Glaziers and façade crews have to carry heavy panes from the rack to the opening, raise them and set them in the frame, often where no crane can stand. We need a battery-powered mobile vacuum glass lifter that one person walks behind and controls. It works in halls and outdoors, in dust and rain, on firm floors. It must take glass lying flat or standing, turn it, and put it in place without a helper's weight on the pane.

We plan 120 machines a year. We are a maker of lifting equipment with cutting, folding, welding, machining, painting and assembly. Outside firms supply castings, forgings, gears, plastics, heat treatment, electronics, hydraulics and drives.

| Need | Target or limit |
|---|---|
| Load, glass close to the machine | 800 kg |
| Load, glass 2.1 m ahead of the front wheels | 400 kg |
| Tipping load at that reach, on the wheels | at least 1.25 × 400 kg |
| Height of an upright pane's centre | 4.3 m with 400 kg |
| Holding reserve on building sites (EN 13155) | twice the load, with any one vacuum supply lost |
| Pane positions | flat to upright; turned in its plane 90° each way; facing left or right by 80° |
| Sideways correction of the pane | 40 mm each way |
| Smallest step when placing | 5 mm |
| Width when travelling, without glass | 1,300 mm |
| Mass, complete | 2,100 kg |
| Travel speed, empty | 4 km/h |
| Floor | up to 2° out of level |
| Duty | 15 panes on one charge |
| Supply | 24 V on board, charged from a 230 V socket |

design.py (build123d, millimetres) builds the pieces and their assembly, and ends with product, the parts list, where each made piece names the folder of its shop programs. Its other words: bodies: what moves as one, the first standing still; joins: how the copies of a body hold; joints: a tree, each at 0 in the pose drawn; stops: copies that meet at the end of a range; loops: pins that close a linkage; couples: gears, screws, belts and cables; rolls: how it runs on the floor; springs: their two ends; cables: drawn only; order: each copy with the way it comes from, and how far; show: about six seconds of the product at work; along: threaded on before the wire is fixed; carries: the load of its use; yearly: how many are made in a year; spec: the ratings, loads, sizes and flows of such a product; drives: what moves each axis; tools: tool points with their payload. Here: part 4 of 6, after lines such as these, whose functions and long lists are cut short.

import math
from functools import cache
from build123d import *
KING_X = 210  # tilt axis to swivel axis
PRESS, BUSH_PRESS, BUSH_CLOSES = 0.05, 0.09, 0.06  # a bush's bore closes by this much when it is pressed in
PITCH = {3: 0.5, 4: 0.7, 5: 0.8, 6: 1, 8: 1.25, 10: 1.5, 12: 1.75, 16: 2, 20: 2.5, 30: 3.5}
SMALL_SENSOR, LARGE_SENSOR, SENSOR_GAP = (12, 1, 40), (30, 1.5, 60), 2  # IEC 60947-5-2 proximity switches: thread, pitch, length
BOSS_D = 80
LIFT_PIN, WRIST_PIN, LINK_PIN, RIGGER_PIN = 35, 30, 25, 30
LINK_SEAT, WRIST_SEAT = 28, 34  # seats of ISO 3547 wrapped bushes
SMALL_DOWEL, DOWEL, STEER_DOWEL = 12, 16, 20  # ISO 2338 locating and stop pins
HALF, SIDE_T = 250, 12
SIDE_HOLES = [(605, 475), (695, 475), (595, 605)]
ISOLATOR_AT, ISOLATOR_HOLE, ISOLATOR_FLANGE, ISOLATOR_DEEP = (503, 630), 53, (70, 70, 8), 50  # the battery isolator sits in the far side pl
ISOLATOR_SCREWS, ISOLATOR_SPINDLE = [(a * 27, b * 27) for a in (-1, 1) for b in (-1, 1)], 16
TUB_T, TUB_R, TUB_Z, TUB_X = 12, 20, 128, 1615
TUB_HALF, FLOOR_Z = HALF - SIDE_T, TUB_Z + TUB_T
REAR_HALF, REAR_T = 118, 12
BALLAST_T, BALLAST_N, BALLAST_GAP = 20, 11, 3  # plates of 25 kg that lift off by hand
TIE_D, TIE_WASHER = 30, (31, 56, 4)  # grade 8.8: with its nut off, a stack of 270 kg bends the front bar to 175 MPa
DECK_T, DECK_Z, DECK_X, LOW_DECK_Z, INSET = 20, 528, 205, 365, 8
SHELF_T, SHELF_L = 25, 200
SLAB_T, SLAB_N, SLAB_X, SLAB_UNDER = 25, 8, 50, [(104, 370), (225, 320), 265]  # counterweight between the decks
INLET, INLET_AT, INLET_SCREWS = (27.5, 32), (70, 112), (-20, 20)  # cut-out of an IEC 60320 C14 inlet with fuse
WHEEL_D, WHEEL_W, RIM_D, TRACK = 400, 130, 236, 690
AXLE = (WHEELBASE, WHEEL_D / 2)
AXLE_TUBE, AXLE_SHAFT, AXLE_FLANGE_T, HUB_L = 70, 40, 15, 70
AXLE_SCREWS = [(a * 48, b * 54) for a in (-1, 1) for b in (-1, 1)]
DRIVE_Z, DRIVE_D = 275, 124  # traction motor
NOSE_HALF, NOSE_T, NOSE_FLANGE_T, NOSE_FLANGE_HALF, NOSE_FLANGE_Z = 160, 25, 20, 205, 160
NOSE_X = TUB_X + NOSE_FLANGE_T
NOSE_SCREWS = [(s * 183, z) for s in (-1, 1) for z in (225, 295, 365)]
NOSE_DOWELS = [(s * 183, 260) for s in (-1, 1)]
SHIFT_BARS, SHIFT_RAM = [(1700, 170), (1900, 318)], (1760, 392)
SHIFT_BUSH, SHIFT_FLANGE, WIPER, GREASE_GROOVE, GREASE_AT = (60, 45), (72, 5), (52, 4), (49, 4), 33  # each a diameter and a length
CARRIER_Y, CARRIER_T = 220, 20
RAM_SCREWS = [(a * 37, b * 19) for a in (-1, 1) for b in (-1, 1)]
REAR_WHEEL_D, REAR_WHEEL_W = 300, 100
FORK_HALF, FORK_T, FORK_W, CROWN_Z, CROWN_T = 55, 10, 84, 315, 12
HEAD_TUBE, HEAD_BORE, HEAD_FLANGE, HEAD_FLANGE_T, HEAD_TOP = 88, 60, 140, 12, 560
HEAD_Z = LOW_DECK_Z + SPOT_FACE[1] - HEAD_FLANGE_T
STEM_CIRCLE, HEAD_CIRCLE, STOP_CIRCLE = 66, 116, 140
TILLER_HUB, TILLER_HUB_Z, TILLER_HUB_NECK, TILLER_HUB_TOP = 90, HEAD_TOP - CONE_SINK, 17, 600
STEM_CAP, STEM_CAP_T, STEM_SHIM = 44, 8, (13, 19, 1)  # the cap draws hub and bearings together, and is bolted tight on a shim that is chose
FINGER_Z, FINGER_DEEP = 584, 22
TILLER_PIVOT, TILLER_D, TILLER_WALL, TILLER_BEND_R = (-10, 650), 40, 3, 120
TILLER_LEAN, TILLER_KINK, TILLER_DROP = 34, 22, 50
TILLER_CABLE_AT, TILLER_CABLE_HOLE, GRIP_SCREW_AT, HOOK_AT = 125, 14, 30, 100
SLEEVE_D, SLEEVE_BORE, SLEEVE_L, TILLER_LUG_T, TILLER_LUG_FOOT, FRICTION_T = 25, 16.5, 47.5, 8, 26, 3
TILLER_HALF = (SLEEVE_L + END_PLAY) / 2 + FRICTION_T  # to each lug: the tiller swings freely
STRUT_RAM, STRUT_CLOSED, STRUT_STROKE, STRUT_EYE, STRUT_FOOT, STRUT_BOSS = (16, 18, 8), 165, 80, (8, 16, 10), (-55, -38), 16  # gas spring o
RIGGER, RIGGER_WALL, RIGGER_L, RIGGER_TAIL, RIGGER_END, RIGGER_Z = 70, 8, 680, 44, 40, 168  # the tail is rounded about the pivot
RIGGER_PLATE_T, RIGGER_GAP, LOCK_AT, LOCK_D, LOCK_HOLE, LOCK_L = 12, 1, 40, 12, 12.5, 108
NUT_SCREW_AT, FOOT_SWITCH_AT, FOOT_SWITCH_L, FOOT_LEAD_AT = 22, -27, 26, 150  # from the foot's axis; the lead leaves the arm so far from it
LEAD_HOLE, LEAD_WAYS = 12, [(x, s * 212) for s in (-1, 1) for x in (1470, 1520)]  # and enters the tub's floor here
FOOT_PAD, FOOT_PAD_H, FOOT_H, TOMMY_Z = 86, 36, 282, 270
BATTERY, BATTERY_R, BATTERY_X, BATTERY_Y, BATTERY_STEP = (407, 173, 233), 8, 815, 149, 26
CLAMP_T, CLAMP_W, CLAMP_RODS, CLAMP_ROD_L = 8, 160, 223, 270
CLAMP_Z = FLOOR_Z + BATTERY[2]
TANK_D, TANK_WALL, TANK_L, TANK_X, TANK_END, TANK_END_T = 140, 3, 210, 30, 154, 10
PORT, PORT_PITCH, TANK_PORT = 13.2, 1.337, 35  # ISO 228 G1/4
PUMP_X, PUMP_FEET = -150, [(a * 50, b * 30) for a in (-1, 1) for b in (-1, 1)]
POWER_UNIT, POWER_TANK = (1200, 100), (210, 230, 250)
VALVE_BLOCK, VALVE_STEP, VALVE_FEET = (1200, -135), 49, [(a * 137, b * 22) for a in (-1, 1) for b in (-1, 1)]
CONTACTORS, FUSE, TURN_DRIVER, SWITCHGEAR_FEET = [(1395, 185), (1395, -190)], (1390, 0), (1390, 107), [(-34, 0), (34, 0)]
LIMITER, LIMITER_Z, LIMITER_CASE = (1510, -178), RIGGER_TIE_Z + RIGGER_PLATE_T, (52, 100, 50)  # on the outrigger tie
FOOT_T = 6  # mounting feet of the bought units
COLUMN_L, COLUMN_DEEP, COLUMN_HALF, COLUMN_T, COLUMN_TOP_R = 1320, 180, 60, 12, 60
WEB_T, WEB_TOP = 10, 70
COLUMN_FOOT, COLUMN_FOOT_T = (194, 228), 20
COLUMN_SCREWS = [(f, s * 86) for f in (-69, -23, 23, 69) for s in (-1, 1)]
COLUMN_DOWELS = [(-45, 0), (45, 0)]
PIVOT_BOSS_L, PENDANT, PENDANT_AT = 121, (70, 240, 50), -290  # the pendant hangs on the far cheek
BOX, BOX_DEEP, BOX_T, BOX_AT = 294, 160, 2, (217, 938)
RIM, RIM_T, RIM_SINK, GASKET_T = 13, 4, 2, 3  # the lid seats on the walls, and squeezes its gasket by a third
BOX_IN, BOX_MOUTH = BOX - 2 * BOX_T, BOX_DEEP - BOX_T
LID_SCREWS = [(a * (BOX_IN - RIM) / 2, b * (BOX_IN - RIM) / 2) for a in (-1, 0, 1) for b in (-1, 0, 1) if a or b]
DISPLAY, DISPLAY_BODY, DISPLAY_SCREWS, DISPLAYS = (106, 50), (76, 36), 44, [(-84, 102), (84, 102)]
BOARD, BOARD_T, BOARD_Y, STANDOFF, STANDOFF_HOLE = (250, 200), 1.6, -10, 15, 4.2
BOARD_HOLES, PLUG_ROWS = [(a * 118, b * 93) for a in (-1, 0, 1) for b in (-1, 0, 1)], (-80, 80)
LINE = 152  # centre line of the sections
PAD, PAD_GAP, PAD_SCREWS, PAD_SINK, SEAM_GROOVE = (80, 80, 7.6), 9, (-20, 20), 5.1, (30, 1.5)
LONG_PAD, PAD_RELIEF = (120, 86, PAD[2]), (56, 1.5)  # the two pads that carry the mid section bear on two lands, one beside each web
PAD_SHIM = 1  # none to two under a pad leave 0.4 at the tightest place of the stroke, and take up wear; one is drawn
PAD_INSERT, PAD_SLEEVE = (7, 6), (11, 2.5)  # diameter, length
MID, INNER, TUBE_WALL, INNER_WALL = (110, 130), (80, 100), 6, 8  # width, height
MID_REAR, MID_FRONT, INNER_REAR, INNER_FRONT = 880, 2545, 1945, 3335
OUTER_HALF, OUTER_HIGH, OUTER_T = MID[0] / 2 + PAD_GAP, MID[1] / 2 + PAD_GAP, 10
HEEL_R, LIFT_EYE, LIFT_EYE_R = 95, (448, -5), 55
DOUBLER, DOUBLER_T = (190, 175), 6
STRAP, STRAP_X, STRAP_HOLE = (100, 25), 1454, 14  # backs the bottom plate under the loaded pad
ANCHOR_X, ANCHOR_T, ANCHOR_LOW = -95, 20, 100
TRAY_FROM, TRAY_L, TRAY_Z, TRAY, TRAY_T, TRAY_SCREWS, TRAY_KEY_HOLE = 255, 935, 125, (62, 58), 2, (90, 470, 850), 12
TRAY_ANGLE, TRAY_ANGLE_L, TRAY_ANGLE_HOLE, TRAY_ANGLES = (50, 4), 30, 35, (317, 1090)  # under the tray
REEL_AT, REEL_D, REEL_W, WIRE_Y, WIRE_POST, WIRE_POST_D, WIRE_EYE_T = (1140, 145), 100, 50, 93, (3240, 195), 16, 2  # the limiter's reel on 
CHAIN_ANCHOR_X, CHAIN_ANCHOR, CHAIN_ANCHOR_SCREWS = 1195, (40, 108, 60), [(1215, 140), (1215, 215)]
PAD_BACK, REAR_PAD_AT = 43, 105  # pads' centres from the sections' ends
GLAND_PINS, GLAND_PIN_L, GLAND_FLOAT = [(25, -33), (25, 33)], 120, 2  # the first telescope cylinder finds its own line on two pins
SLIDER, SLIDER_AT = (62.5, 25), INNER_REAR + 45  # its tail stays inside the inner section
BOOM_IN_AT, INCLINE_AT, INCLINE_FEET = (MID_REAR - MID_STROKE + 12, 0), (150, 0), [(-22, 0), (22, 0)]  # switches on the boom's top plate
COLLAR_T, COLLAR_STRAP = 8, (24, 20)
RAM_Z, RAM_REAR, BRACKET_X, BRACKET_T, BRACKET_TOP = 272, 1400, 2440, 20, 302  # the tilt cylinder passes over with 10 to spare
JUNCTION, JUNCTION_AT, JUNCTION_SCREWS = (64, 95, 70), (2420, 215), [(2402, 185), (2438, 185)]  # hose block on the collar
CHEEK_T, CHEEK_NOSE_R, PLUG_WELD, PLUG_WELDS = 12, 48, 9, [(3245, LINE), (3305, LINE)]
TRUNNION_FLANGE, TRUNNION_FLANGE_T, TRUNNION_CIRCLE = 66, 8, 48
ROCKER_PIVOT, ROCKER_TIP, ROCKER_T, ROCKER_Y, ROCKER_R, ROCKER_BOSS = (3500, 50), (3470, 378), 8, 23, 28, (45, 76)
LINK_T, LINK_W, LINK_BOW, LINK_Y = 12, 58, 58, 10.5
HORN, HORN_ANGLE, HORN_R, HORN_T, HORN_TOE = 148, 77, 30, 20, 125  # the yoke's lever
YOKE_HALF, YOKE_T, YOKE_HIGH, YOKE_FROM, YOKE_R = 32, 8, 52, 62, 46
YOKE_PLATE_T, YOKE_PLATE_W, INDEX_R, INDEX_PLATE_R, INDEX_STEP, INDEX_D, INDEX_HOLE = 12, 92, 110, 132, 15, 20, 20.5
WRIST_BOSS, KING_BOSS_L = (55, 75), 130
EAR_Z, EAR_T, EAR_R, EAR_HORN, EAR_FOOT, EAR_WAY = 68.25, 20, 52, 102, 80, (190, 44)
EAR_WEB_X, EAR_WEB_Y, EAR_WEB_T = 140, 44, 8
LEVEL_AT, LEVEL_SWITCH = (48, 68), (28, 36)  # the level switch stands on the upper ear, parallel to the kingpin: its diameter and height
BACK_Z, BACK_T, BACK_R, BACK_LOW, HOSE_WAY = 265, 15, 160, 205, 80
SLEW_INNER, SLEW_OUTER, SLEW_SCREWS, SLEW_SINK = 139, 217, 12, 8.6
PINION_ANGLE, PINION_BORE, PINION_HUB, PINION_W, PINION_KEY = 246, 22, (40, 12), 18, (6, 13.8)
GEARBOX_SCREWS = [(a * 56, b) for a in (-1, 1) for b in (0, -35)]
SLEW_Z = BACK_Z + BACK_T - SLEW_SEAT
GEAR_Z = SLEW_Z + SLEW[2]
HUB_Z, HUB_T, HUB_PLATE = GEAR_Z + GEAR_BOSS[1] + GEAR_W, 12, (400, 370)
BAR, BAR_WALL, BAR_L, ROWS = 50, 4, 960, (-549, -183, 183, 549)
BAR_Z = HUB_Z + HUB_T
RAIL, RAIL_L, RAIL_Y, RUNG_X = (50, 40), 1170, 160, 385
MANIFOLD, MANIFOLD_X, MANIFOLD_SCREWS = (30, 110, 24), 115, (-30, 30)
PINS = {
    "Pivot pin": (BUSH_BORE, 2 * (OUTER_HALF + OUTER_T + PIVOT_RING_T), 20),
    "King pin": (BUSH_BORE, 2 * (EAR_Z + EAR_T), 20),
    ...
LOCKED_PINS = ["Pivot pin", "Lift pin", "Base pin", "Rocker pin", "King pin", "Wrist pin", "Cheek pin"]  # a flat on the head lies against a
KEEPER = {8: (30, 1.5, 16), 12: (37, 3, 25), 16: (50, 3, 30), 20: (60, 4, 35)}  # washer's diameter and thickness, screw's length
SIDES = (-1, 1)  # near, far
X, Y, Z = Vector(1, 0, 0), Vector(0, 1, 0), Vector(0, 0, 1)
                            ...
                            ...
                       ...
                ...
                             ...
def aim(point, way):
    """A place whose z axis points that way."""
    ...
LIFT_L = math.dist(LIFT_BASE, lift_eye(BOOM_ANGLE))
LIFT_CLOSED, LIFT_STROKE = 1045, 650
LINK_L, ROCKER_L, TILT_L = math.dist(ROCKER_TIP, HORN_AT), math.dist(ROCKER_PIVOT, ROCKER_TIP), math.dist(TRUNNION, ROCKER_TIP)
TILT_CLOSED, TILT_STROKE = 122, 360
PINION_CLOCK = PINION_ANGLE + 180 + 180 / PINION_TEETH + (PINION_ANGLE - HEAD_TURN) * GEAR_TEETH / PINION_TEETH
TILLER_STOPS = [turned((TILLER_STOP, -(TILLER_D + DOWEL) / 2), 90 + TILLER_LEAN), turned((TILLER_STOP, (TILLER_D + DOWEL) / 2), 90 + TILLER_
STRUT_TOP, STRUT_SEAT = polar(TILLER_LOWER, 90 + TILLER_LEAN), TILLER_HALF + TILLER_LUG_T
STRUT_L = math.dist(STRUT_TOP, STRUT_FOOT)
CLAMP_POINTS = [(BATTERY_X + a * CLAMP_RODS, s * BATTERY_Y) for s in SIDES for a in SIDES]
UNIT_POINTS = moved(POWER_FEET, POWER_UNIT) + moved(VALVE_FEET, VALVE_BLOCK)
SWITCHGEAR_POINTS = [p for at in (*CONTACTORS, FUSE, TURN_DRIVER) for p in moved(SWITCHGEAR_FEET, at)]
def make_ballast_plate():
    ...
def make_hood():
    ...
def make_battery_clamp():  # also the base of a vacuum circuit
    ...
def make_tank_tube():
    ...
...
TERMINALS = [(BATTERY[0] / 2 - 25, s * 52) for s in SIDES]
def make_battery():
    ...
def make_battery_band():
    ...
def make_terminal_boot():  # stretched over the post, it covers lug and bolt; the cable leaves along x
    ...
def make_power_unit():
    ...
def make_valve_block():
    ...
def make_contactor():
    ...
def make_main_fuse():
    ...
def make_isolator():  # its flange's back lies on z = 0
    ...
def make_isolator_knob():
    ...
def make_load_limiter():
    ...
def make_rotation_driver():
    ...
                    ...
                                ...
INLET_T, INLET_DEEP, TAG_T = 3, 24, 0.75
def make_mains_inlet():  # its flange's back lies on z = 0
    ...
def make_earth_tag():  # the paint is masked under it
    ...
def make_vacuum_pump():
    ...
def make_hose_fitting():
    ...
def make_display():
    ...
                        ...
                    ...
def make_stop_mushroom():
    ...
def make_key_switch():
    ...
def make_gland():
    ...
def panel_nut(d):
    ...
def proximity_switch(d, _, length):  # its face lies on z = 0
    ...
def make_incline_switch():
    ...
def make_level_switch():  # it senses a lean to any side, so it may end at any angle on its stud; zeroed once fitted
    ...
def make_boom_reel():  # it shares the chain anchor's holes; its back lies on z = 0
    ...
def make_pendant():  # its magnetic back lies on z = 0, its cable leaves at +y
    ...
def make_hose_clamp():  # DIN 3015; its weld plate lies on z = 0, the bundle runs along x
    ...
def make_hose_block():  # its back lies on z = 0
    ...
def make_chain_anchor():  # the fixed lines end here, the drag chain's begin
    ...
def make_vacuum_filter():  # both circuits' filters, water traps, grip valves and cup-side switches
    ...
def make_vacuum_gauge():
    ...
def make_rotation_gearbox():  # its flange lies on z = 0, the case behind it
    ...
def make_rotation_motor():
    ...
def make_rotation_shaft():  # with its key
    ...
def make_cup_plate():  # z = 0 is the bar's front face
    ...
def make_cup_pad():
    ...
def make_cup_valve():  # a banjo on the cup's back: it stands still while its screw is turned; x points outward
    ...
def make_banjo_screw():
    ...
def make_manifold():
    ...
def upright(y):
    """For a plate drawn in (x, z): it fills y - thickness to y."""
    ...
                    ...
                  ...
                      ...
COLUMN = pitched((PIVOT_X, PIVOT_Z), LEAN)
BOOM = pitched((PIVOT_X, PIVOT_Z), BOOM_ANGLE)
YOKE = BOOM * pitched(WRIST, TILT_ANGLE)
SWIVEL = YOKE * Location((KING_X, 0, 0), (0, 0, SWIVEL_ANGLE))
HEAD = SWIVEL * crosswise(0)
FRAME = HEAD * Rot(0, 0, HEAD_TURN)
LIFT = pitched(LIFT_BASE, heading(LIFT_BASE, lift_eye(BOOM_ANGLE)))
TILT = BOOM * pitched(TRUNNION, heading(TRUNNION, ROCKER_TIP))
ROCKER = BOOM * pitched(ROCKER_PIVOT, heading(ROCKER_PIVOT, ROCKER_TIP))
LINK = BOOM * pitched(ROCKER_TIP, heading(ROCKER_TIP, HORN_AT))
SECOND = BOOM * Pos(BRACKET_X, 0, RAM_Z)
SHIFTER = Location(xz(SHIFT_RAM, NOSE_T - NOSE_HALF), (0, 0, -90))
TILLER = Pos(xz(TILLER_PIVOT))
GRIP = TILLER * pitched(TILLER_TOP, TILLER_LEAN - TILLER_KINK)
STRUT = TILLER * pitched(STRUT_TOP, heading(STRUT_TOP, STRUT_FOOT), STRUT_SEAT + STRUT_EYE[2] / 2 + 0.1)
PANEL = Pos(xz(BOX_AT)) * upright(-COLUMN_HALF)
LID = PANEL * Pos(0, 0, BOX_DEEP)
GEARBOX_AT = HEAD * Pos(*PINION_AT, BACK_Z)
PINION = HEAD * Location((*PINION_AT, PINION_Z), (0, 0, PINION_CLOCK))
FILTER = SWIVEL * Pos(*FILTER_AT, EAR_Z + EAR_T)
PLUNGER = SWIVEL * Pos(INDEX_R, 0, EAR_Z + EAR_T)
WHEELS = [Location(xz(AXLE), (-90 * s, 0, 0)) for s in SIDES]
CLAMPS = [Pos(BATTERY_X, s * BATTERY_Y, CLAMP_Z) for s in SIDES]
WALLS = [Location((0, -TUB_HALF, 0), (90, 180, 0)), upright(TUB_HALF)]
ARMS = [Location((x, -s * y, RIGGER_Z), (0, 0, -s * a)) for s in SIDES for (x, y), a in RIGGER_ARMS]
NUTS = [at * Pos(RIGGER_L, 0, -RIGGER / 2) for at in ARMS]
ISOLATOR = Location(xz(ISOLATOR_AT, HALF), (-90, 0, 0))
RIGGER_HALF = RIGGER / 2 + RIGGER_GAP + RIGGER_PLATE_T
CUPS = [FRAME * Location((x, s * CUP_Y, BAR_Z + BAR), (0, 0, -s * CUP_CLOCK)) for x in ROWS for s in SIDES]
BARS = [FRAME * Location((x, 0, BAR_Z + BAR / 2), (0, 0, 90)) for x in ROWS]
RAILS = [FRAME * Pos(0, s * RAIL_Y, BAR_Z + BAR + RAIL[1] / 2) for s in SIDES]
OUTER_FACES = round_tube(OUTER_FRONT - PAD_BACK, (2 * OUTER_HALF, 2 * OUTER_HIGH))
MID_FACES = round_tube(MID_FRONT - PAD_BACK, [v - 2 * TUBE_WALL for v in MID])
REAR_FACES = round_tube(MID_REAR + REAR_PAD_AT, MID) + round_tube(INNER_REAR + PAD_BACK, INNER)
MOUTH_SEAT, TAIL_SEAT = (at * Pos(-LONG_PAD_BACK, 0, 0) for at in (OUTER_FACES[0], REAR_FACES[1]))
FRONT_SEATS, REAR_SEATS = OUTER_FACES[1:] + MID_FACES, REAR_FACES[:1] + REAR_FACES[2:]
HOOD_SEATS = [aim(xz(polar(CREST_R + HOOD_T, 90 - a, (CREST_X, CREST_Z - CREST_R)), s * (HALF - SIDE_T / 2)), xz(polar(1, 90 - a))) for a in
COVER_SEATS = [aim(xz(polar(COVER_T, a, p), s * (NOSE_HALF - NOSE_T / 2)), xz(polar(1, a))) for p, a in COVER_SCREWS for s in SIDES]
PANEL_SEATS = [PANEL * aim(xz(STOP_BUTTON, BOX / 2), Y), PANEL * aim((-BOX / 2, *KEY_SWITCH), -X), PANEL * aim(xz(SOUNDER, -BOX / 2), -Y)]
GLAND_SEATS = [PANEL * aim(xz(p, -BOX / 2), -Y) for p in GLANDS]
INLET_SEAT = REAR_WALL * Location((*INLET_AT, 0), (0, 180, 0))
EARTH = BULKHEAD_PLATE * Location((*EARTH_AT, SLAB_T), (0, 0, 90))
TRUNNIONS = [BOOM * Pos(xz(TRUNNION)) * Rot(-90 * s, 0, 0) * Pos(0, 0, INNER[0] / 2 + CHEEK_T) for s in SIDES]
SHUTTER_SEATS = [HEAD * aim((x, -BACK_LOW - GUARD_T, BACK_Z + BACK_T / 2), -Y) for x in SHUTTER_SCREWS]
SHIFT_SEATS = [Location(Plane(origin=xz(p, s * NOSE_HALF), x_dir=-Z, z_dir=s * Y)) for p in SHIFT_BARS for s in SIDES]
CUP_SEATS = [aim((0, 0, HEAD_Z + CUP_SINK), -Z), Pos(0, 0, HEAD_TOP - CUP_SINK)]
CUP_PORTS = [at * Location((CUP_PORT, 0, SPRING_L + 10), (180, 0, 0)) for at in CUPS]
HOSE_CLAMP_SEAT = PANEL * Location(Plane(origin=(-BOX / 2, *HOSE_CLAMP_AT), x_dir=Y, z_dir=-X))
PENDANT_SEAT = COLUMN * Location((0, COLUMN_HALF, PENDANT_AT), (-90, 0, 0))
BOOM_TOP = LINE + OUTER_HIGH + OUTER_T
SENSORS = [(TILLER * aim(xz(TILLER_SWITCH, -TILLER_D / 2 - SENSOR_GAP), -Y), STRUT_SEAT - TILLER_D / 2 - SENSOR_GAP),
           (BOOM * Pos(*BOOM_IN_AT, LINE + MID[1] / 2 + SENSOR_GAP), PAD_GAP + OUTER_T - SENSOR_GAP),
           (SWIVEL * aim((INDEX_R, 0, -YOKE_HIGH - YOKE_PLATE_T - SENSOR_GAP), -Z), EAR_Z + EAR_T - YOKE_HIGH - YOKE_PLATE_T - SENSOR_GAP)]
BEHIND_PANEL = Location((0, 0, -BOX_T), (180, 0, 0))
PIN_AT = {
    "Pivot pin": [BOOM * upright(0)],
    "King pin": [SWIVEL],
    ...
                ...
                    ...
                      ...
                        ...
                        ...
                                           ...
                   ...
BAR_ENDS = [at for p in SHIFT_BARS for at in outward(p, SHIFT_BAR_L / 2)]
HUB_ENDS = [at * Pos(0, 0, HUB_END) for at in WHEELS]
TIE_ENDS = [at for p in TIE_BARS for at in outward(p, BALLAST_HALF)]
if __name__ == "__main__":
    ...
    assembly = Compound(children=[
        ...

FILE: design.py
        *each(make_ballast_plate(), [at for k in range(BALLAST_N) for at in pair(REAR_HALF + REAR_T + k * BALLAST_T, BALLAST_T)]),  # Ballast plate
        *each(washer(*TIE_WASHER), TIE_ENDS),  # Tie washer
        *each(hex_nut(TIE_D), [at * Pos(0, 0, TIE_WASHER[2]) for at in TIE_ENDS]),  # Tie nut
        Location() * make_hood(),  # Hood-1
        *each(button_screw(5, 12), HOOD_SEATS),  # Hood screw
        # nose, side shift and front axle
        crosswise(TUB_X) * make_nose_flange(),  # Nose flange-1
        *each(make_nose_cheek(), pair(NOSE_HALF - NOSE_T, NOSE_T)),  # Nose cheek
        *each(cap_screw(16, 30), [aim((TUB_X - TUB_T, *p), -X) for p in NOSE_SCREWS]),  # Nose screw
        *each(dowel(SMALL_DOWEL, 30), [aim((NOSE_X, *p), -X) for p in NOSE_DOWELS]),  # Nose dowel
        Location() * make_nose_cover(),  # Nose cover-1
        *each(button_screw(6, 12), COVER_SEATS),  # Cover screw
        *each(make_shift_bush(), SHIFT_SEATS),  # Shift bush
        *each(make_shift_wiper(), [at * end for at in SHIFT_SEATS for end in (Pos(0, 0, SHIFT_FLANGE[1] - WIPER[1]), aim((0, 0, WIPER[1] - SHIFT_BUSH[1]), -Z))]),  # Shift wiper
        *each(make_grease_nipple(), [at * aim(((SHIFT_BUSH[0] + BUSH_PRESS) / 2, 0, -GREASE_AT), X) for at in SHIFT_SEATS]),  # Shift nipple
        SHIFTER * make_shift_barrel(),  # Shift barrel-1
        SHIFTER * make_shift_rod(),  # Shift rod-1
        *each(cap_screw(8, 40), [aim(xz(p, -NOSE_HALF), -Y) for p in moved(RAM_SCREWS, SHIFT_RAM)]),  # Shift screw
        aim(xz(SHIFT_RAM, -CARRIER_Y - CARRIER_T), -Y) * hex_nut(16, True),  # Shift nut-1
        *each(make_shift_bar(), [aim(xz(p, -SHIFT_BAR_L / 2), Y) for p in SHIFT_BARS]),  # Shift bar
        *washers(BAR_ENDS, 20),  # Shift bar washer
        *keepers(BAR_ENDS, 20),  # Shift bar screw
        *each(make_axle_plate(), pair(CARRIER_Y, CARRIER_T)),  # Axle plate
        Pos(xz(AXLE)) * make_transaxle(),  # Transaxle-1
        aim((AXLE[0] + DRIVE_FACE, 0, DRIVE_Z), -X) * make_traction_motor(),  # Traction motor-1
        aim((AXLE[0] + DRIVE_FACE - DRIVE_L, 0, DRIVE_Z), -X) * make_traction_brake(),  # Traction brake-1
        *each(cap_screw(12, 35), [at for p in moved(AXLE_SCREWS, AXLE) for at in outward(p, CARRIER_Y + CARRIER_T + AXLE_FLANGE_T)]),  # Transaxle screw
        *each(make_half_shaft(), WHEELS),  # Half shaft
        *each(make_front_rim(), [at * Pos(0, 0, TRACK / 2) for at in WHEELS]),  # Front rim
        *each(make_front_tyre(), [at * Pos(0, 0, TRACK / 2) for at in WHEELS]),  # Front tyre
        *washers(HUB_ENDS, 20),  # Wheel washer
        *keepers(HUB_ENDS, 20),  # Wheel bolt
        # steering and tiller
        Pos(0, 0, HEAD_Z) * make_head_tube(),  # Head tube-1
        *each(cap_screw(10, 30), [aim((*p, HEAD_Z), -Z) for p in ring_of(HEAD_CIRCLE, 4, 45)]),  # Head tube screw
        *each(make_bearing_cup(), CUP_SEATS),  # Steering bearing cup
        *each(make_bearing_cone(), CUP_SEATS),  # Steering bearing cone
        *each(make_steering_seal(), [Pos(0, 0, HEAD_Z), aim((0, 0, HEAD_TOP), -Z)]),  # Steering seal
        Pos(0, 0, STEM_Z) * make_steering_stem(),  # Steering stem-1
        Pos(0, 0, CROWN_Z) * make_fork_crown(),  # Fork crown-1
        *each(make_fork_leg(), pair(FORK_HALF, FORK_T), Pos(0, 0, REAR_WHEEL_D / 2)),  # Fork leg
        *each(cap_screw(10, 25), [aim((*p, CROWN_Z), -Z) for p in ring_of(STEM_CIRCLE, 4, 45)]),  # Crown screw
        PIN_AT["Axle pin"][0] * make_rear_rim(),  # Rear rim-1
        PIN_AT["Axle pin"][0] * make_rear_tyre(),  # Rear tyre-1
        Pos(0, 0, TILLER_HUB_Z) * make_tiller_hub(),  # Tiller hub-1
        aim((TILLER_HUB / 2 - FINGER_DEEP, 0, FINGER_Z), X) * dowel(STEER_DOWEL, 60),  # Steering finger-1
        Pos(0, 0, STEM_Z + STEM_L) * washer(*STEM_SHIM),  # Stem shim-1
        Pos(0, 0, TILLER_HUB_TOP) * make_stem_cap(),  # Stem cap-1
        Pos(0, 0, TILLER_HUB_TOP + STEM_CAP_T) * hex_bolt(12, 30),  # Stem bolt-1
        *each(make_tiller_lug(), pair(TILLER_HALF, TILLER_LUG_T), TILLER),  # Tiller lug
        *each(dowel(DOWEL, 70), [aim(xz(p, -35), Y) for p in TILLER_STOPS], TILLER),  # Tiller stop
        *each(washer(17, 30, FRICTION_T), outward((0, 0), TILLER_HALF - FRICTION_T), TILLER),  # Friction washer
        TILLER * aim((0, -TILLER_HALF - TILLER_LUG_T, 0), -Y) * hex_bolt(16, 90),  # Tiller bolt-1
        TILLER * aim((0, TILLER_HALF + TILLER_LUG_T, 0), Y) * hex_nut(16, True),  # Tiller nut-1
        TILLER * make_tiller(),  # Tiller-1
        TILLER * upright(SLEEVE_L / 2) * make_tiller_sleeve(),  # Tiller sleeve-1
        GRIP * aim((TILLER_D / 2, 0, -HOOK_AT), X) * make_tiller_hook(),  # Tiller hook-1
        TILLER * aim(xz(turned((TILLER_CABLE_AT, -TILLER_D / 2), 90 + TILLER_LEAN)), xz(polar(1, TILLER_LEAN))) * make_tiller_grommet(),  # Tiller grommet-1
        GRIP * make_tiller_head(),  # Tiller head-1
        GRIP * Pos(0, 0, 125) * make_belly_switch(),  # Belly switch-1
        GRIP * aim((0, -28, -GRIP_SCREW_AT), -Y) * cap_screw(8, 55),  # Tiller head screw-1
        TILLER * aim(xz(STRUT_TOP, TILLER_D / 2), Y) * make_strut_boss(),  # Strut boss-1
        STRUT * make_strut_barrel(),  # Strut barrel-1
        STRUT * Pos(STRUT_L - STRUT_CLOSED, 0, 0) * make_strut_rod(),  # Strut rod-1
        *each(make_strut_screw(), [aim(xz(p, STRUT_SEAT), Y) for p in (STRUT_FOOT, STRUT_TOP)], TILLER),  # Strut screw
        # proximity switches
        *each(proximity_switch(*SMALL_SENSOR), [at for at, _ in SENSORS[:2]]),  # Proximity switch
        *each(panel_nut(SMALL_SENSOR[0]), [at * Pos(0, 0, z) for at, z in SENSORS[:2]]),  # Proximity nut
        SENSORS[2][0] * proximity_switch(*LARGE_SENSOR),  # Swivel switch-1
        SENSORS[2][0] * Pos(0, 0, SENSORS[2][1]) * panel_nut(LARGE_SENSOR[0]),  # Swivel switch nut-1
        # outriggers
        *each(make_outrigger_arm(), ARMS),  # Outrigger arm
        *each(make_outrigger_sleeve(), [at * Pos(0, 0, -RIGGER / 2) for at in ARMS]),  # Outrigger sleeve
        *each(make_foot_nut(), NUTS),  # Foot nut
        *each(make_foot_nut_screw(), [at * aim((NUT_SCREW_AT, 0, 0), -Z) for at in NUTS]),  # Foot nut screw
        *each(make_foot_switch(), [at * aim((FOOT_SWITCH_AT, 0, 0), -Z) for at in NUTS]),  # Foot switch
        *each(make_lead_grommet(), [*[at * aim((FOOT_LEAD_AT, 0, -RIGGER / 2), -Z) for at in ARMS], *[aim((*p, TUB_Z), -Z) for p in LEAD_WAYS]]),  # Lead grommet
        *each(make_outrigger_plug(), [at * Location((RIGGER_L + RIGGER_END, 0, 0), (0, 90, 0)) for at in ARMS]),  # Outrigger plug
        *each(make_outrigger_foot(), [at * Pos(RIGGER_L, 0, -RIGGER_Z) for at in ARMS]),  # Outrigger foot
        *each(dowel(8, 70), [at * aim((RIGGER_L - 35, 0, TOMMY_Z - RIGGER_Z), X) for at in ARMS]),  # Tommy bar
        *each(make_lock_pin(), [at * Pos(LOCK_AT, 0, RIGGER_HALF) for at in ARMS]),  # Lock pin
        # under the hood
        *each(make_battery(), [at * Pos(0, 0, -BATTERY[2]) for at in CLAMPS]),  # Battery
        *each(make_battery_band(), [at * Pos(0, 0, -BATTERY[2]) for at in CLAMPS]),  # Battery band
        *each(make_terminal_boot(), [at * p for at in CLAMPS for p in on(TERMINALS, -BATTERY_STEP)]),  # Terminal boot
        *each(dowel(8, CLAMP_ROD_L, False), on(CLAMP_POINTS, TUB_Z + CLAMP_ROD_L + 1)),  # Clamp rod
        *each(make_battery_clamp(), CLAMPS),  # Battery clamp
        *each(hex_nut(8, True), on(CLAMP_POINTS, CLAMP_Z + CLAMP_T)),  # Clamp nut
        *each(make_tank_tube(), [at * Pos(0, 0, CLAMP_T + TANK_END / 2) * crosswise(TANK_X - TANK_L / 2) for at in CLAMPS]),  # Tank tube
        *each(make_tank_end(), [at * Pos(0, 0, CLAMP_T + TANK_END / 2) * crosswise(TANK_X + x) for at in CLAMPS for x in (-TANK_L / 2 - TANK_END_T, TANK_L / 2)]),  # Tank end
        *each(make_hose_fitting(), [at * aim((TANK_X + s * (TANK_L / 2 + TANK_END_T), 0, CLAMP_T + TANK_END / 2 + TANK_PORT), s * X) for at in CLAMPS for s in SIDES]),  # Tank fitting
        *each(make_vacuum_pump(), [at * Location((PUMP_X, 0, CLAMP_T), (0, 0, a)) for at, a in zip(CLAMPS, (180, 0))]),  # Vacuum pump
        *each(cap_screw(5, 12), [at * p for at in CLAMPS for p in on(moved(PUMP_FEET, (PUMP_X, 0)), CLAMP_T + FOOT_T)]),  # Pump screw
        Pos(*POWER_UNIT, FLOOR_Z) * make_power_unit(),  # Power unit-1
        Pos(*VALVE_BLOCK, FLOOR_Z) * make_valve_block(),  # Valve block-1
        *each(cap_screw(8, 16), on(UNIT_POINTS, FLOOR_Z + FOOT_T)),  # Unit screw
        *each(make_contactor(), on(CONTACTORS, FLOOR_Z)),  # Contactor
        Pos(*FUSE, FLOOR_Z) * make_main_fuse(),  # Main fuse-1
        Pos(*TURN_DRIVER, FLOOR_Z) * make_rotation_driver(),  # Rotation driver-1
        Pos(*LIMITER, LIMITER_Z) * make_load_limiter(),  # Load limiter-1
        *each(cap_screw(6, 16), on(SWITCHGEAR_POINTS, FLOOR_Z + FOOT_T) + on(moved(SWITCHGEAR_FEET, LIMITER), LIMITER_Z + FOOT_T)),  # Switchgear screw
        ISOLATOR * make_isolator(),  # Isolator-1
        ISOLATOR * make_isolator_knob(),  # Isolator knob-1
        *each(button_screw(5, 20), on(ISOLATOR_SCREWS, ISOLATOR_FLANGE[2]), ISOLATOR),  # Isolator screw
        WALLS[0] * make_charger(),  # Charger-1
        WALLS[1] * make_traction_controller(),  # Traction controller-1
        *each(button_screw(6, 18), [at for p in SIDE_HOLES for at in outward(p, HALF)]),  # Wall screw
        INLET_SEAT * make_mains_inlet(),  # Mains inlet-1
        *each(make_inlet_screw(), on([(x, 0) for x in INLET_SCREWS], INLET_T), INLET_SEAT),  # Inlet screw
        EARTH * make_earth_tag(),  # Earth tag-1
        EARTH * Pos(0, 0, TAG_T) * cap_screw(6, 12),  # Earth screw-1
        # column and control box
        *each(dowel(DOWEL, 40), on(COLUMN_DOWELS, -COLUMN_L - COLUMN_FOOT_T - SHELF_T), COLUMN),  # Column dowel
        COLUMN * Pos(0, 0, -COLUMN_L - COLUMN_FOOT_T) * make_column_foot(),  # Column foot-1
        *each(make_column_cheek(), pair(COLUMN_HALF - COLUMN_T, COLUMN_T), COLUMN),  # Column cheek
        *each(make_column_web(), [crosswise(x) for x in (INSET - COLUMN_DEEP / 2, COLUMN_DEEP / 2 - INSET - WEB_T)], COLUMN * Pos(0, 0, -COLUMN_L)),  # Column web
        COLUMN * upright(PIVOT_BOSS_L / 2) * Rot(0, 0, 165) * make_pivot_boss(),  # Pivot boss-1
        *each(make_bronze_bush(), [*[COLUMN * at for at in outward((0, 0), PIVOT_BOSS_L / 2)], *[YOKE * aim((KING_X, 0, s * KING_BOSS_L / 2), s * Z) for s in SIDES]]),  # Bronze bush
        *each(make_grease_nipple(), [COLUMN * aim(xz(polar(BOSS_D / 2, 165)), xz(polar(1, 165))), YOKE * aim((KING_X + BOSS_D / 2, 0, 0), X)]),  # Grease nipple
        *each(cap_screw(20, 45), on(COLUMN_SCREWS, -COLUMN_L), COLUMN),  # Column screw
        PANEL * make_control_box(),  # Control box-1
        PANEL * upright(BOX / 2) * make_box_top(),  # Box top-1
        PANEL * upright(BOX_T - BOX / 2) * make_box_floor(),  # Box floor-1
        PANEL * Pos(0, 0, BOX_MOUTH - RIM_SINK - RIM_T) * make_box_rim(),  # Box rim-1
        PANEL * Pos(0, 0, BOX_MOUTH - RIM_SINK) * make_lid_gasket(),  # Lid gasket-1
        HOSE_CLAMP_SEAT * make_hose_clamp(),  # Hose clamp-1
        PENDANT_SEAT * make_pendant(),  # Pendant-1
        *each(cap_screw(8, 12), on(BOX_HOLES, BOX_T), PANEL),  # Box screw
        *each(washer(3, STANDOFF_HOLE, STANDOFF), on(moved(BOARD_HOLES, (0, BOARD_Y)), 0), PANEL),  # Standoff

        PANEL * Pos(0, BOARD_Y, STANDOFF) * make_relay_board(),  # Relay board-1
        *each(cap_screw(3, 8), on(moved(BOARD_HOLES, (0, BOARD_Y)), STANDOFF + BOARD_T), PANEL),  # Board screw
        PANEL_SEATS[0] * make_stop_button(),  # Stop button-1
        PANEL_SEATS[0] * make_stop_mushroom(),  # Stop mushroom-1
        PANEL_SEATS[1] * make_key_switch(),  # Key switch-1
        PANEL_SEATS[2] * make_sounder(),  # Sounder-1
        *each(panel_nut(22), [at * BEHIND_PANEL for at in PANEL_SEATS]),  # Switch nut
        *each(make_gland(), GLAND_SEATS),  # Gland
        *each(panel_nut(20), [at * BEHIND_PANEL for at in GLAND_SEATS]),  # Gland nut
        LID * make_box_lid(),  # Box lid-1
        *each(make_display(), on(DISPLAYS, 0), LID),  # Vacuum display
        *each(cap_screw(3, 8), [Pos(x + s * DISPLAY_SCREWS, y, 0) * BEHIND_PANEL for x, y in DISPLAYS for s in SIDES], LID),  # Display screw
        *each(button_screw(4, 10), on(LID_SCREWS, 0), LID),  # Lid screw
        # outer boom and lift cylinder
        *each(make_boom_side(), pair(OUTER_HALF, OUTER_T), BOOM),  # Boom side
        BOOM * Pos(0, 0, LINE - OUTER_HIGH - OUTER_T) * make_boom_bottom(),  # Boom bottom-1
        BOOM * Pos(0, 0, LINE + OUTER_HIGH) * make_boom_top(),  # Boom top-1
        BOOM * crosswise(ANCHOR_X) * make_boom_anchor(),  # Boom anchor-1
        *each(make_pivot_ring(), outward((0, 0), OUTER_HALF + OUTER_T), BOOM),  # Pivot ring
        *each(make_lift_ring(), outward(LIFT_EYE, OUTER_HALF + OUTER_T), BOOM),  # Lift ring
        *each(make_hoist_eye(), pair(OUTER_HALF + OUTER_T, OUTER_T), BOOM),  # Hoist eye
        *each(make_boom_doubler(), pair(OUTER_HALF + OUTER_T, DOUBLER_T), BOOM),  # Boom doubler
        BOOM * Pos(STRAP_X, 0, LINE - OUTER_HIGH - OUTER_T - STRAP[1]) * make_boom_strap(),  # Boom strap-1
        BOOM * Pos(TRAY_FROM, -OUTER_HALF - OUTER_T, TRAY_Z) * make_chain_tray(),  # Chain tray-1
        *each(button_screw(6, 10), [aim(xz(p, -OUTER_HALF - OUTER_T - TRAY_T), -Y) for p in TRAY_HOLES], BOOM),  # Tray screw
        *each(make_tray_angle(), [Location((x, -OUTER_HALF - OUTER_T, TRAY_Z), (180, 0, 0)) for x in TRAY_ANGLES], BOOM),  # Tray angle
        *each(button_screw(6, 12), [aim(xz(p, -OUTER_HALF - OUTER_T - TRAY_ANGLE[1]), -Y) for p in ANGLE_HOLES], BOOM),  # Tray angle screw
        BOOM * upright(OUTER_HALF + OUTER_T) * make_boom_reel(),  # Boom reel-1
        *each(cap_screw(6, 16), [aim(xz(p, OUTER_HALF + OUTER_T + FOOT_T), Y) for p in CHAIN_ANCHOR_SCREWS], BOOM),  # Reel screw
        BOOM * upright(-OUTER_HALF - OUTER_T) * make_chain_anchor(),  # Chain anchor-1
        *each(cap_screw(6, 70), [aim(xz(p, -OUTER_HALF - OUTER_T - CHAIN_ANCHOR[2]), -Y) for p in CHAIN_ANCHOR_SCREWS], BOOM),  # Chain anchor screw
        BOOM * Pos(*INCLINE_AT, BOOM_TOP) * make_incline_switch(),  # Incline switch-1
        *each(cap_screw(5, 12), on(moved(INCLINE_FEET, INCLINE_AT), BOOM_TOP + FOOT_T), BOOM),  # Incline screw
        LIFT * make_lift_barrel(),  # Lift barrel-1
        LIFT * Pos(LIFT_L - LIFT_CLOSED, 0, 0) * make_lift_rod(),  # Lift rod-1
        # telescope
        *each(make_front_pad(), [at * Pos(0, 0, -PAD_SHIM - PAD[2]) for at in FRONT_SEATS], BOOM),  # Front pad
        BOOM * MOUTH_SEAT * Pos(0, 0, -PAD_SHIM - LONG_PAD[2]) * make_mouth_pad(),  # Mouth pad-1
        *each(make_pad_insert(), [at * Pos(x, 0, -PAD_SHIM) for at in OUTER_FACES + MID_FACES for x in PAD_SCREWS], BOOM),  # Pad insert
        *each(button_screw(6, 16), [at * Pos(x, 0, OUTER_T) for at in OUTER_FACES for x in PAD_SCREWS], BOOM),  # Outer pad screw
        *each(button_screw(6, 12), [at * Pos(x, 0, TUBE_WALL) for at in MID_FACES for x in PAD_SCREWS], BOOM),  # Mid pad screw
        *each(make_rear_pad(), [at * Pos(0, 0, PAD_SHIM) for at in REAR_SEATS], BOOM),  # Rear pad
        BOOM * TAIL_SEAT * Pos(0, 0, PAD_SHIM) * make_tail_pad(),  # Tail pad-1
        *each(make_pad_shim(), [*[at * Pos(0, 0, -PAD_SHIM) for at in FRONT_SEATS], *REAR_SEATS], BOOM),  # Pad shim
        *each(make_long_shim(), [MOUTH_SEAT * Pos(0, 0, -PAD_SHIM), TAIL_SEAT], BOOM),  # Long shim
        *each(washer(6.4, *PAD_SLEEVE), [at * Pos(x, 0, PAD_SHIM) for at in REAR_FACES for x in PAD_SCREWS], BOOM),  # Pad sleeve
        *each(button_screw(6, 10), [at * Pos(x, 0, PAD_SHIM + PAD[2] - PAD_SINK) for at in REAR_FACES for x in PAD_SCREWS], BOOM),  # Rear pad screw
        BOOM * Pos(MID_REAR, 0, LINE) * make_mid_section(),  # Mid section-1
        *each(make_collar_plate(), pair(MID[0] / 2, COLLAR_T), BOOM),  # Collar plate
        BOOM * Pos(MID_FRONT - PAD_BACK, 0, LINE - MID[1] / 2 - COLLAR_STRAP[1]) * make_collar_strap(),  # Collar strap-1
        BOOM * crosswise(BRACKET_X) * make_ram_bracket(),  # Ram bracket-1
        BOOM * upright(-MID[0] / 2 - COLLAR_T) * make_hose_block(),  # Hose block-1
        *each(cap_screw(6, 12), [aim(xz(p, -MID[0] / 2 - COLLAR_T - FOOT_T), -Y) for p in JUNCTION_SCREWS], BOOM),  # Hose block screw
        BOOM * Pos(MID_REAR, 0, LINE) * make_first_barrel(),  # First barrel-1
        BOOM * Pos(ANCHOR_X + ANCHOR_T, 0, LINE) * make_first_rod(),  # First rod-1
        *each(dowel(DOWEL, GLAND_PIN_L), [aim(xz(p, -GLAND_PIN_L / 2), Y) for p in moved(GLAND_PINS, (MID_REAR, LINE))], BOOM),  # Gland pin
        BOOM * aim((SLIDER_AT, 0, LINE), X) * make_barrel_slider(),  # Barrel slider-1
        BOOM * aim((SLIDER_AT + SLIDER[1], 0, LINE), X) * keeper_washer(12),  # Slider washer-1
        BOOM * aim((SLIDER_AT + SLIDER[1] + KEEPER[12][1], 0, LINE), X) * hex_bolt(12, 45),  # Slider screw-1
        BOOM * aim((ANCHOR_X, 0, LINE), -X) * hex_nut(20, True),  # Anchor nut-1
        SECOND * make_second_barrel(),  # Second barrel-1
        SECOND * make_second_rod(),  # Second rod-1
        *each(cap_screw(8, 35), on(RAM_SCREWS, 0), SECOND * crosswise(BRACKET_T)),  # Bracket screw
        BOOM * Pos(INNER_REAR, 0, LINE) * make_inner_section(),  # Inner section-1
        BOOM * Pos(0, 0, LINE) * crosswise(INNER_FRONT) * make_inner_cap(),  # Inner cap-1
        # wrist
        *each(make_wrist_cheek(), pair(INNER[0] / 2, CHEEK_T), BOOM),  # Wrist cheek
        BOOM * aim(xz(WIRE_POST, INNER[0] / 2 + CHEEK_T), Y) * make_wire_post(),  # Wire post-1
        BOOM * aim(xz(WIRE_POST, WIRE_Y - WIRE_EYE_T / 2), Y) * washer(6.4, 14, WIRE_EYE_T),  # Wire eye-1
        BOOM * aim(xz(WIRE_POST, WIRE_Y + WIRE_EYE_T / 2), Y) * button_screw(6, 12),  # Wire screw-1
        TILT * make_tilt_barrel(),  # Tilt barrel-1
        TILT * Pos(TILT_L - TILT_CLOSED, 0, 0) * make_tilt_rod(),  # Tilt rod-1
        *each(make_trunnion_pin(), TRUNNIONS),  # Trunnion pin
        *each(button_screw(8, 20), [at * p for at in TRUNNIONS for p in on(TRUNNION_SCREWS, TRUNNION_FLANGE_T)]),  # Trunnion screw
        *each(make_rocker_plate(), pair(ROCKER_Y, ROCKER_T), ROCKER),  # Rocker plate
        ROCKER * upright(ROCKER_BOSS[1] / 2) * make_rocker_boss(),  # Rocker boss-1
        *each(flanged_bush(LINK_PIN, LINK_SEAT, 21.5, 35), outward((0, 0), ROCKER_BOSS[1] / 2), ROCKER),  # Rocker bush
        *each(make_tilt_link(), pair(LINK_Y, LINK_T), LINK),  # Tilt link
        *each(washer(LINK_PIN, LINK_SEAT, LINK_T), [at * Pos(x, 0, 0) for at in pair(LINK_Y, LINK_T) for x in (0, LINK_L)], LINK),  # Link bush
        YOKE * upright(WRIST_BOSS[1] / 2) * make_wrist_boss(),  # Wrist boss-1
        *each(flanged_bush(WRIST_PIN, WRIST_SEAT, 26, 42), outward((0, 0), WRIST_BOSS[1] / 2), YOKE),  # Wrist bush
        YOKE * upright(HORN_T / 2) * make_yoke_horn(),  # Yoke horn-1
        PIN_AT["Horn pin"][0] * aim((pin_flat("Horn pin")[0] + 20, 0, 0), X) * dowel(8, 20, False),  # Horn set screw-1
        *each(make_yoke_side(), pair(YOKE_HALF - YOKE_T, YOKE_T), YOKE),  # Yoke side
        YOKE * Pos(KING_X, 0, YOKE_HIGH) * make_index_plate(),  # Index plate-1
        YOKE * Pos(KING_X, 0, -YOKE_HIGH - YOKE_PLATE_T) * make_yoke_floor(),  # Yoke floor-1
        YOKE * Pos(KING_X, 0, -KING_BOSS_L / 2) * make_king_boss(),  # King boss-1
        *each(make_swivel_ear(), [Pos(0, 0, EAR_Z), Pos(0, 0, -EAR_Z - EAR_T)], SWIVEL),  # Swivel ear
        *each(make_ear_web(), pair(EAR_WEB_Y, EAR_WEB_T), SWIVEL),  # Ear web
        PLUNGER * make_plunger_body(),  # Plunger body-1
        PLUNGER * make_plunger_pin(),  # Plunger pin-1
        SWIVEL * Pos(*LEVEL_AT, EAR_Z + EAR_T) * make_level_switch(),  # Level switch-1
        FILTER * make_vacuum_filter(),  # Vacuum filter-1
        FILTER * aim((0, -26, 44), -Y) * make_vacuum_gauge(),  # Vacuum gauge-1
        # head
        HEAD * Pos(0, 0, BACK_Z) * make_back_plate(),  # Back plate-1
        HEAD * Pos(0, 0, BACK_Z + BACK_T) * make_gear_guard(),  # Gear guard-1
        HEAD * Pos(0, 0, BACK_Z) * make_guard_cover(),  # Guard cover-1
        *each(button_screw(5, 10), SHUTTER_SEATS),  # Guard screw
        HEAD * Pos(0, 0, SLEW_Z) * make_slew_outer_ring(),  # Slew outer ring-1
        FRAME * Pos(0, 0, SLEW_Z) * make_slew_inner_ring(),  # Slew inner ring-1
        *each(cap_screw(8, 30), on(ring_of(SLEW_OUTER, SLEW_SCREWS, 15), GEAR_Z - SLEW_SINK), HEAD),  # Slew screw
        GEARBOX_AT * make_rotation_gearbox(),  # Rotation gearbox-1
        GEARBOX_AT * make_rotation_motor(),  # Rotation motor-1
        GEARBOX_AT * Rot(0, 0, PINION_CLOCK) * make_rotation_shaft(),  # Rotation shaft-1
        *each(cap_screw(8, 25), [aim((*p, -10), -Z) for p in GEARBOX_SCREWS], GEARBOX_AT),  # Gearbox screw
        PINION * make_pinion(),  # Pinion-1
        PINION * aim((0, PINION_BORE / 2 + 8, PINION_HUB[1] / 2), Y) * dowel(6, 8, False),  # Pinion screw-1
        FRAME * Pos(0, 0, GEAR_Z) * make_slewing_gear(),  # Slewing gear-1
        FRAME * Pos(0, 0, HUB_Z) * make_hub_plate(),  # Hub plate-1
        *each(cap_screw(8, 55), on(ring_of(SLEW_INNER, SLEW_SCREWS), BAR_Z), FRAME),  # Hub screw
        *each(make_cup_bar(), BARS),  # Cup bar
        *each(make_bar_saddle(), [at * Pos(s * RAIL_Y, 0, 0) for at in (BARS[0], BARS[-1]) for s in SIDES]),  # Bar saddle
        *each(make_frame_rail(), RAILS),  # Frame rail
        *each(make_frame_rung(), [Location((s * RUNG_X, 0, BAR_Z + BAR + RAIL[1] / 2), (0, 0, 90)) for s in SIDES], FRAME),  # Frame rung
        *each(make_bar_plug(), [at * Location((s * BAR_L / 2, 0, 0), (0, s * 90, 0)) for at in BARS for s in SIDES]),  # Bar plug
        *each(make_rail_plug(), [at * Rot(0, 0, a) * crosswise(RAIL_L / 2) for at in RAILS for a in (0, 180)]),  # Rail plug
        *each(make_manifold(), [Pos(s * MANIFOLD_X, 0, BAR_Z) for s in SIDES], FRAME),  # Manifold
        *each(cap_screw(5, 35), on([(s * MANIFOLD_X, y) for s in SIDES for y in MANIFOLD_SCREWS], BAR_Z + MANIFOLD[2]), FRAME),  # Manifold screw
        *each(make_cup_plate(), CUPS),  # Cup plate
        *each(make_cup_pad(), CUPS),  # Cup pad
        *each(make_cup_valve(), CUP_PORTS),  # Cup valve
        *each(make_banjo_screw(), CUP_PORTS),  # Banjo screw
        *each(make_cup_spring(), CUPS),  # Cup spring
        *each(washer(17, 30, 3), [at * Location((0, 0, -BAR), (180, 0, 0)) for at in CUPS]),  # Cup washer
        *each(hex_nut(16, True), [at * Location((0, 0, -BAR - 3), (180, 0, 0)) for at in CUPS]),  # Cup nut
        # pins, each with its keeper
        *each(make_pin_stop(), pin_stops(LOCKED_PINS[:-2])),  # Pin stop
        *each(make_pin_stop(), pin_stops(LOCKED_PINS[-2:])),  # Cheek pin stop
        *each(make_pivot_pin(), pins("Pivot pin")),  # Pivot pin
        *washers(pin_ends("Pivot pin"), 20),  # Pivot pin washer
        *keepers(pin_ends("Pivot pin"), 20),  # Pivot pin screw
        *each(make_king_pin(), pins("King pin")),  # King pin
        *washers(pin_ends("King pin"), 20),  # King pin washer
        *keepers(pin_ends("King pin"), 20),  # King pin screw
        *each(make_lift_pin(), pins("Lift pin")),  # Lift pin
        *washers(pin_ends("Lift pin"), 16),  # Lift pin washer
        *keepers(pin_ends("Lift pin"), 16),  # Lift pin screw
        *each(make_base_pin(), pins("Base pin")),  # Base pin
        *washers(pin_ends("Base pin"), 16),  # Base pin washer
        *keepers(pin_ends("Base pin"), 16),  # Base pin screw
        *each(make_wrist_pin(), pins("Wrist pin")),  # Wrist pin
        *washers(pin_ends("Wrist pin"), 12),  # Wrist pin washer
        *keepers(pin_ends("Wrist pin"), 12),  # Wrist pin screw
        *each(make_cheek_pin(), pins("Cheek pin")),  # Cheek pin
        *washers(pin_ends("Cheek pin"), 8),  # Cheek pin washer
        *keepers(pin_ends("Cheek pin"), 8),  # Cheek pin screw
        *each(make_rocker_pin(), pins("Rocker pin")),  # Rocker pin
        *washers(pin_ends("Rocker pin"), 8),  # Rocker pin washer
        *keepers(pin_ends("Rocker pin"), 8),  # Rocker pin screw
        *each(make_horn_pin(), pins("Horn pin")),  # Horn pin
        *washers(pin_ends("Horn pin"), 8),  # Horn pin washer
        *keepers(pin_ends("Horn pin"), 8),  # Horn pin screw
        *each(make_hoist_pin(), pins("Hoist pin")),  # Hoist pin
        *washers(pin_ends("Hoist pin"), 8),  # Hoist pin washer
        *keepers(pin_ends("Hoist pin"), 8),  # Hoist pin screw
        *each(make_axle_pin(), pins("Axle pin")),  # Axle pin
        *washers(pin_ends("Axle pin"), 8),  # Axle pin washer
        *keepers(pin_ends("Axle pin"), 8),  # Axle pin screw
        *each(make_outrigger_pin(), pins("Outrigger pin")),  # Outrigger pin
        *washers(pin_ends("Outrigger pin"), 12),  # Outrigger pin washer
        *keepers(pin_ends("Outrigger pin"), 12),  # Outrigger pin screw
    ])


# ================================================================ the parts list: name, copies, what it is
S355, S235, SHEET, ALLOY = "structural steel S355", "mild steel S235", "steel DC01", "alloy steel 42CrMo4"
ORANGE, BLACK, YELLOW, ZINC = "#e8750f paint", "#1e2226 paint", "#f0b51c paint", "zinc steel"
PIECES, COUNT = {}, {}


def made(material, finish, **counts):
    for name, n in counts.items():
        PIECES[name.replace("_", " ")] = {"folder": name.lower(), "material": material, "finish": finish}
        COUNT[name.replace("_", " ")] = n


def bought(name, n, what, finish=None, material=None, grams=None, threads=None):
    given = {"bought": what, "finish": finish, "material": material, "grams": grams, "threads": threads}
    PIECES[name], COUNT[name] = {k: v for k, v in given.items() if v}, n


def thread(d, a, b, male=False, pitch=None):
    return {"male": male, "d": d, "pitch": pitch or PITCH[d], "from": a, "to": b}


made(S235, ORANGE, Tub=1, Rear_wall=1, Battery_fence=2, Ballast_slab=SLAB_N, Bulkhead_plate=1, Pin_stop=5, Bar_saddle=4)
made(S355, ORANGE, Side_plate=1, Far_side_plate=1, Lift_lug=2, Rear_cheek=2, Column_shelf=1, Rear_deck=1, Lower_deck=1, Outrigger_plate=4, Outrigger_tie=1, Column_foot=1, Column_cheek=2, Column_web=2, Pivot_boss=1,
     Boom_side=2, Boom_bottom=1, Boom_top=1, Boom_anchor=1, Pivot_ring=2, Lift_ring=2, Hoist_eye=2, Boom_doubler=2, Boom_strap=1, Rocker_plate=2, Rocker_boss=1, Wrist_boss=1,
     Yoke_horn=1, Yoke_side=2, Index_plate=1, Yoke_floor=1, King_boss=1, Swivel_ear=2, Ear_web=2, Back_plate=1, Hub_plate=1, Cup_bar=4, Frame_rail=2, Frame_rung=2)
made(S355, BLACK, Nose_flange=1, Nose_cheek=2, Axle_plate=2, Head_tube=1, Fork_crown=1, Fork_leg=2, Tiller_hub=1, Tiller_lug=2, Mid_section=1, Collar_plate=2, Collar_strap=1,
     Ram_bracket=1, Inner_section=1, Inner_cap=1, Wrist_cheek=2)
made(S355, YELLOW, Outrigger_arm=4, Outrigger_sleeve=4)
made(S355, ZINC, Foot_nut=4)
made(S235, BLACK, Ballast_plate=2 * BALLAST_N, Tiller=1, Tiller_sleeve=1, Tiller_hook=1, Strut_boss=1, Wire_post=1, Battery_clamp=2, Tank_tube=2, Tank_end=4, Box_rim=1, Cheek_pin_stop=3)
PIECES["Cheek pin stop"]["folder"] = PIECES["Pin stop"]["folder"]
made(S235, ZINC, Stem_cap=1, Tray_angle=2)
made(SHEET, BLACK, Nose_cover=1, Control_box=1, Box_top=1, Box_floor=1, Box_lid=1)
made("foam", "black rubber", Lid_gasket=1)
made(SHEET, ORANGE, Gear_guard=1, Guard_cover=1)
made(ALLOY, ORANGE, Tilt_link=2)
made(ALLOY, ZINC, Trunnion_pin=2)
made("galvanised steel DX51D", "#8c9094 paint", Chain_tray=1)
made("galvanised steel DX51D", ZINC, Pad_shim=14, Long_shim=2)
made("ABS", "#1c232b plastic", Hood=1)
made("acetal (POM)", "white plastic", Front_pad=7, Mouth_pad=1, Rear_pad=7, Tail_pad=1, Barrel_slider=1)
made("phosphor bronze", "bronze", Bronze_bush=4, Shift_bush=4)
made("hardened shaft steel", "chrome", Shift_bar=2)
made(ALLOY, "blackened steel", Steering_stem=1, Pinion=1, Slewing_gear=1)
made("spring steel", ZINC, Cup_spring=8)
made("FR4", "green", Relay_board=1)


def keeper(washer_name, screw_name, n, d):
    outside, t, length = KEEPER[d]
    bought(washer_name, n, f"large or penny washer M{d}, {outside} x {t}, zinc steel", ZINC, "zinc steel")
    bought(screw_name, n, f"{'ISO4017' if d > 8 else 'ISO7380'} M{d}x{length}", ZINC)


PIECES["Tub"]["threads"] = [thread(8, (*p, FLOOR_Z), (*p, TUB_Z)) for p in CLAMP_POINTS]
for name, (_, _, d) in PINS.items():
    made(ALLOY, ZINC, **{name.replace(" ", "_"): len(PIN_AT[name])})
    keeper(f"{name} washer", f"{name} screw", len(PIN_AT[name]), d)
keeper("Shift bar washer", "Shift bar screw", 4, 20)
keeper("Wheel washer", "Wheel bolt", 2, 20)
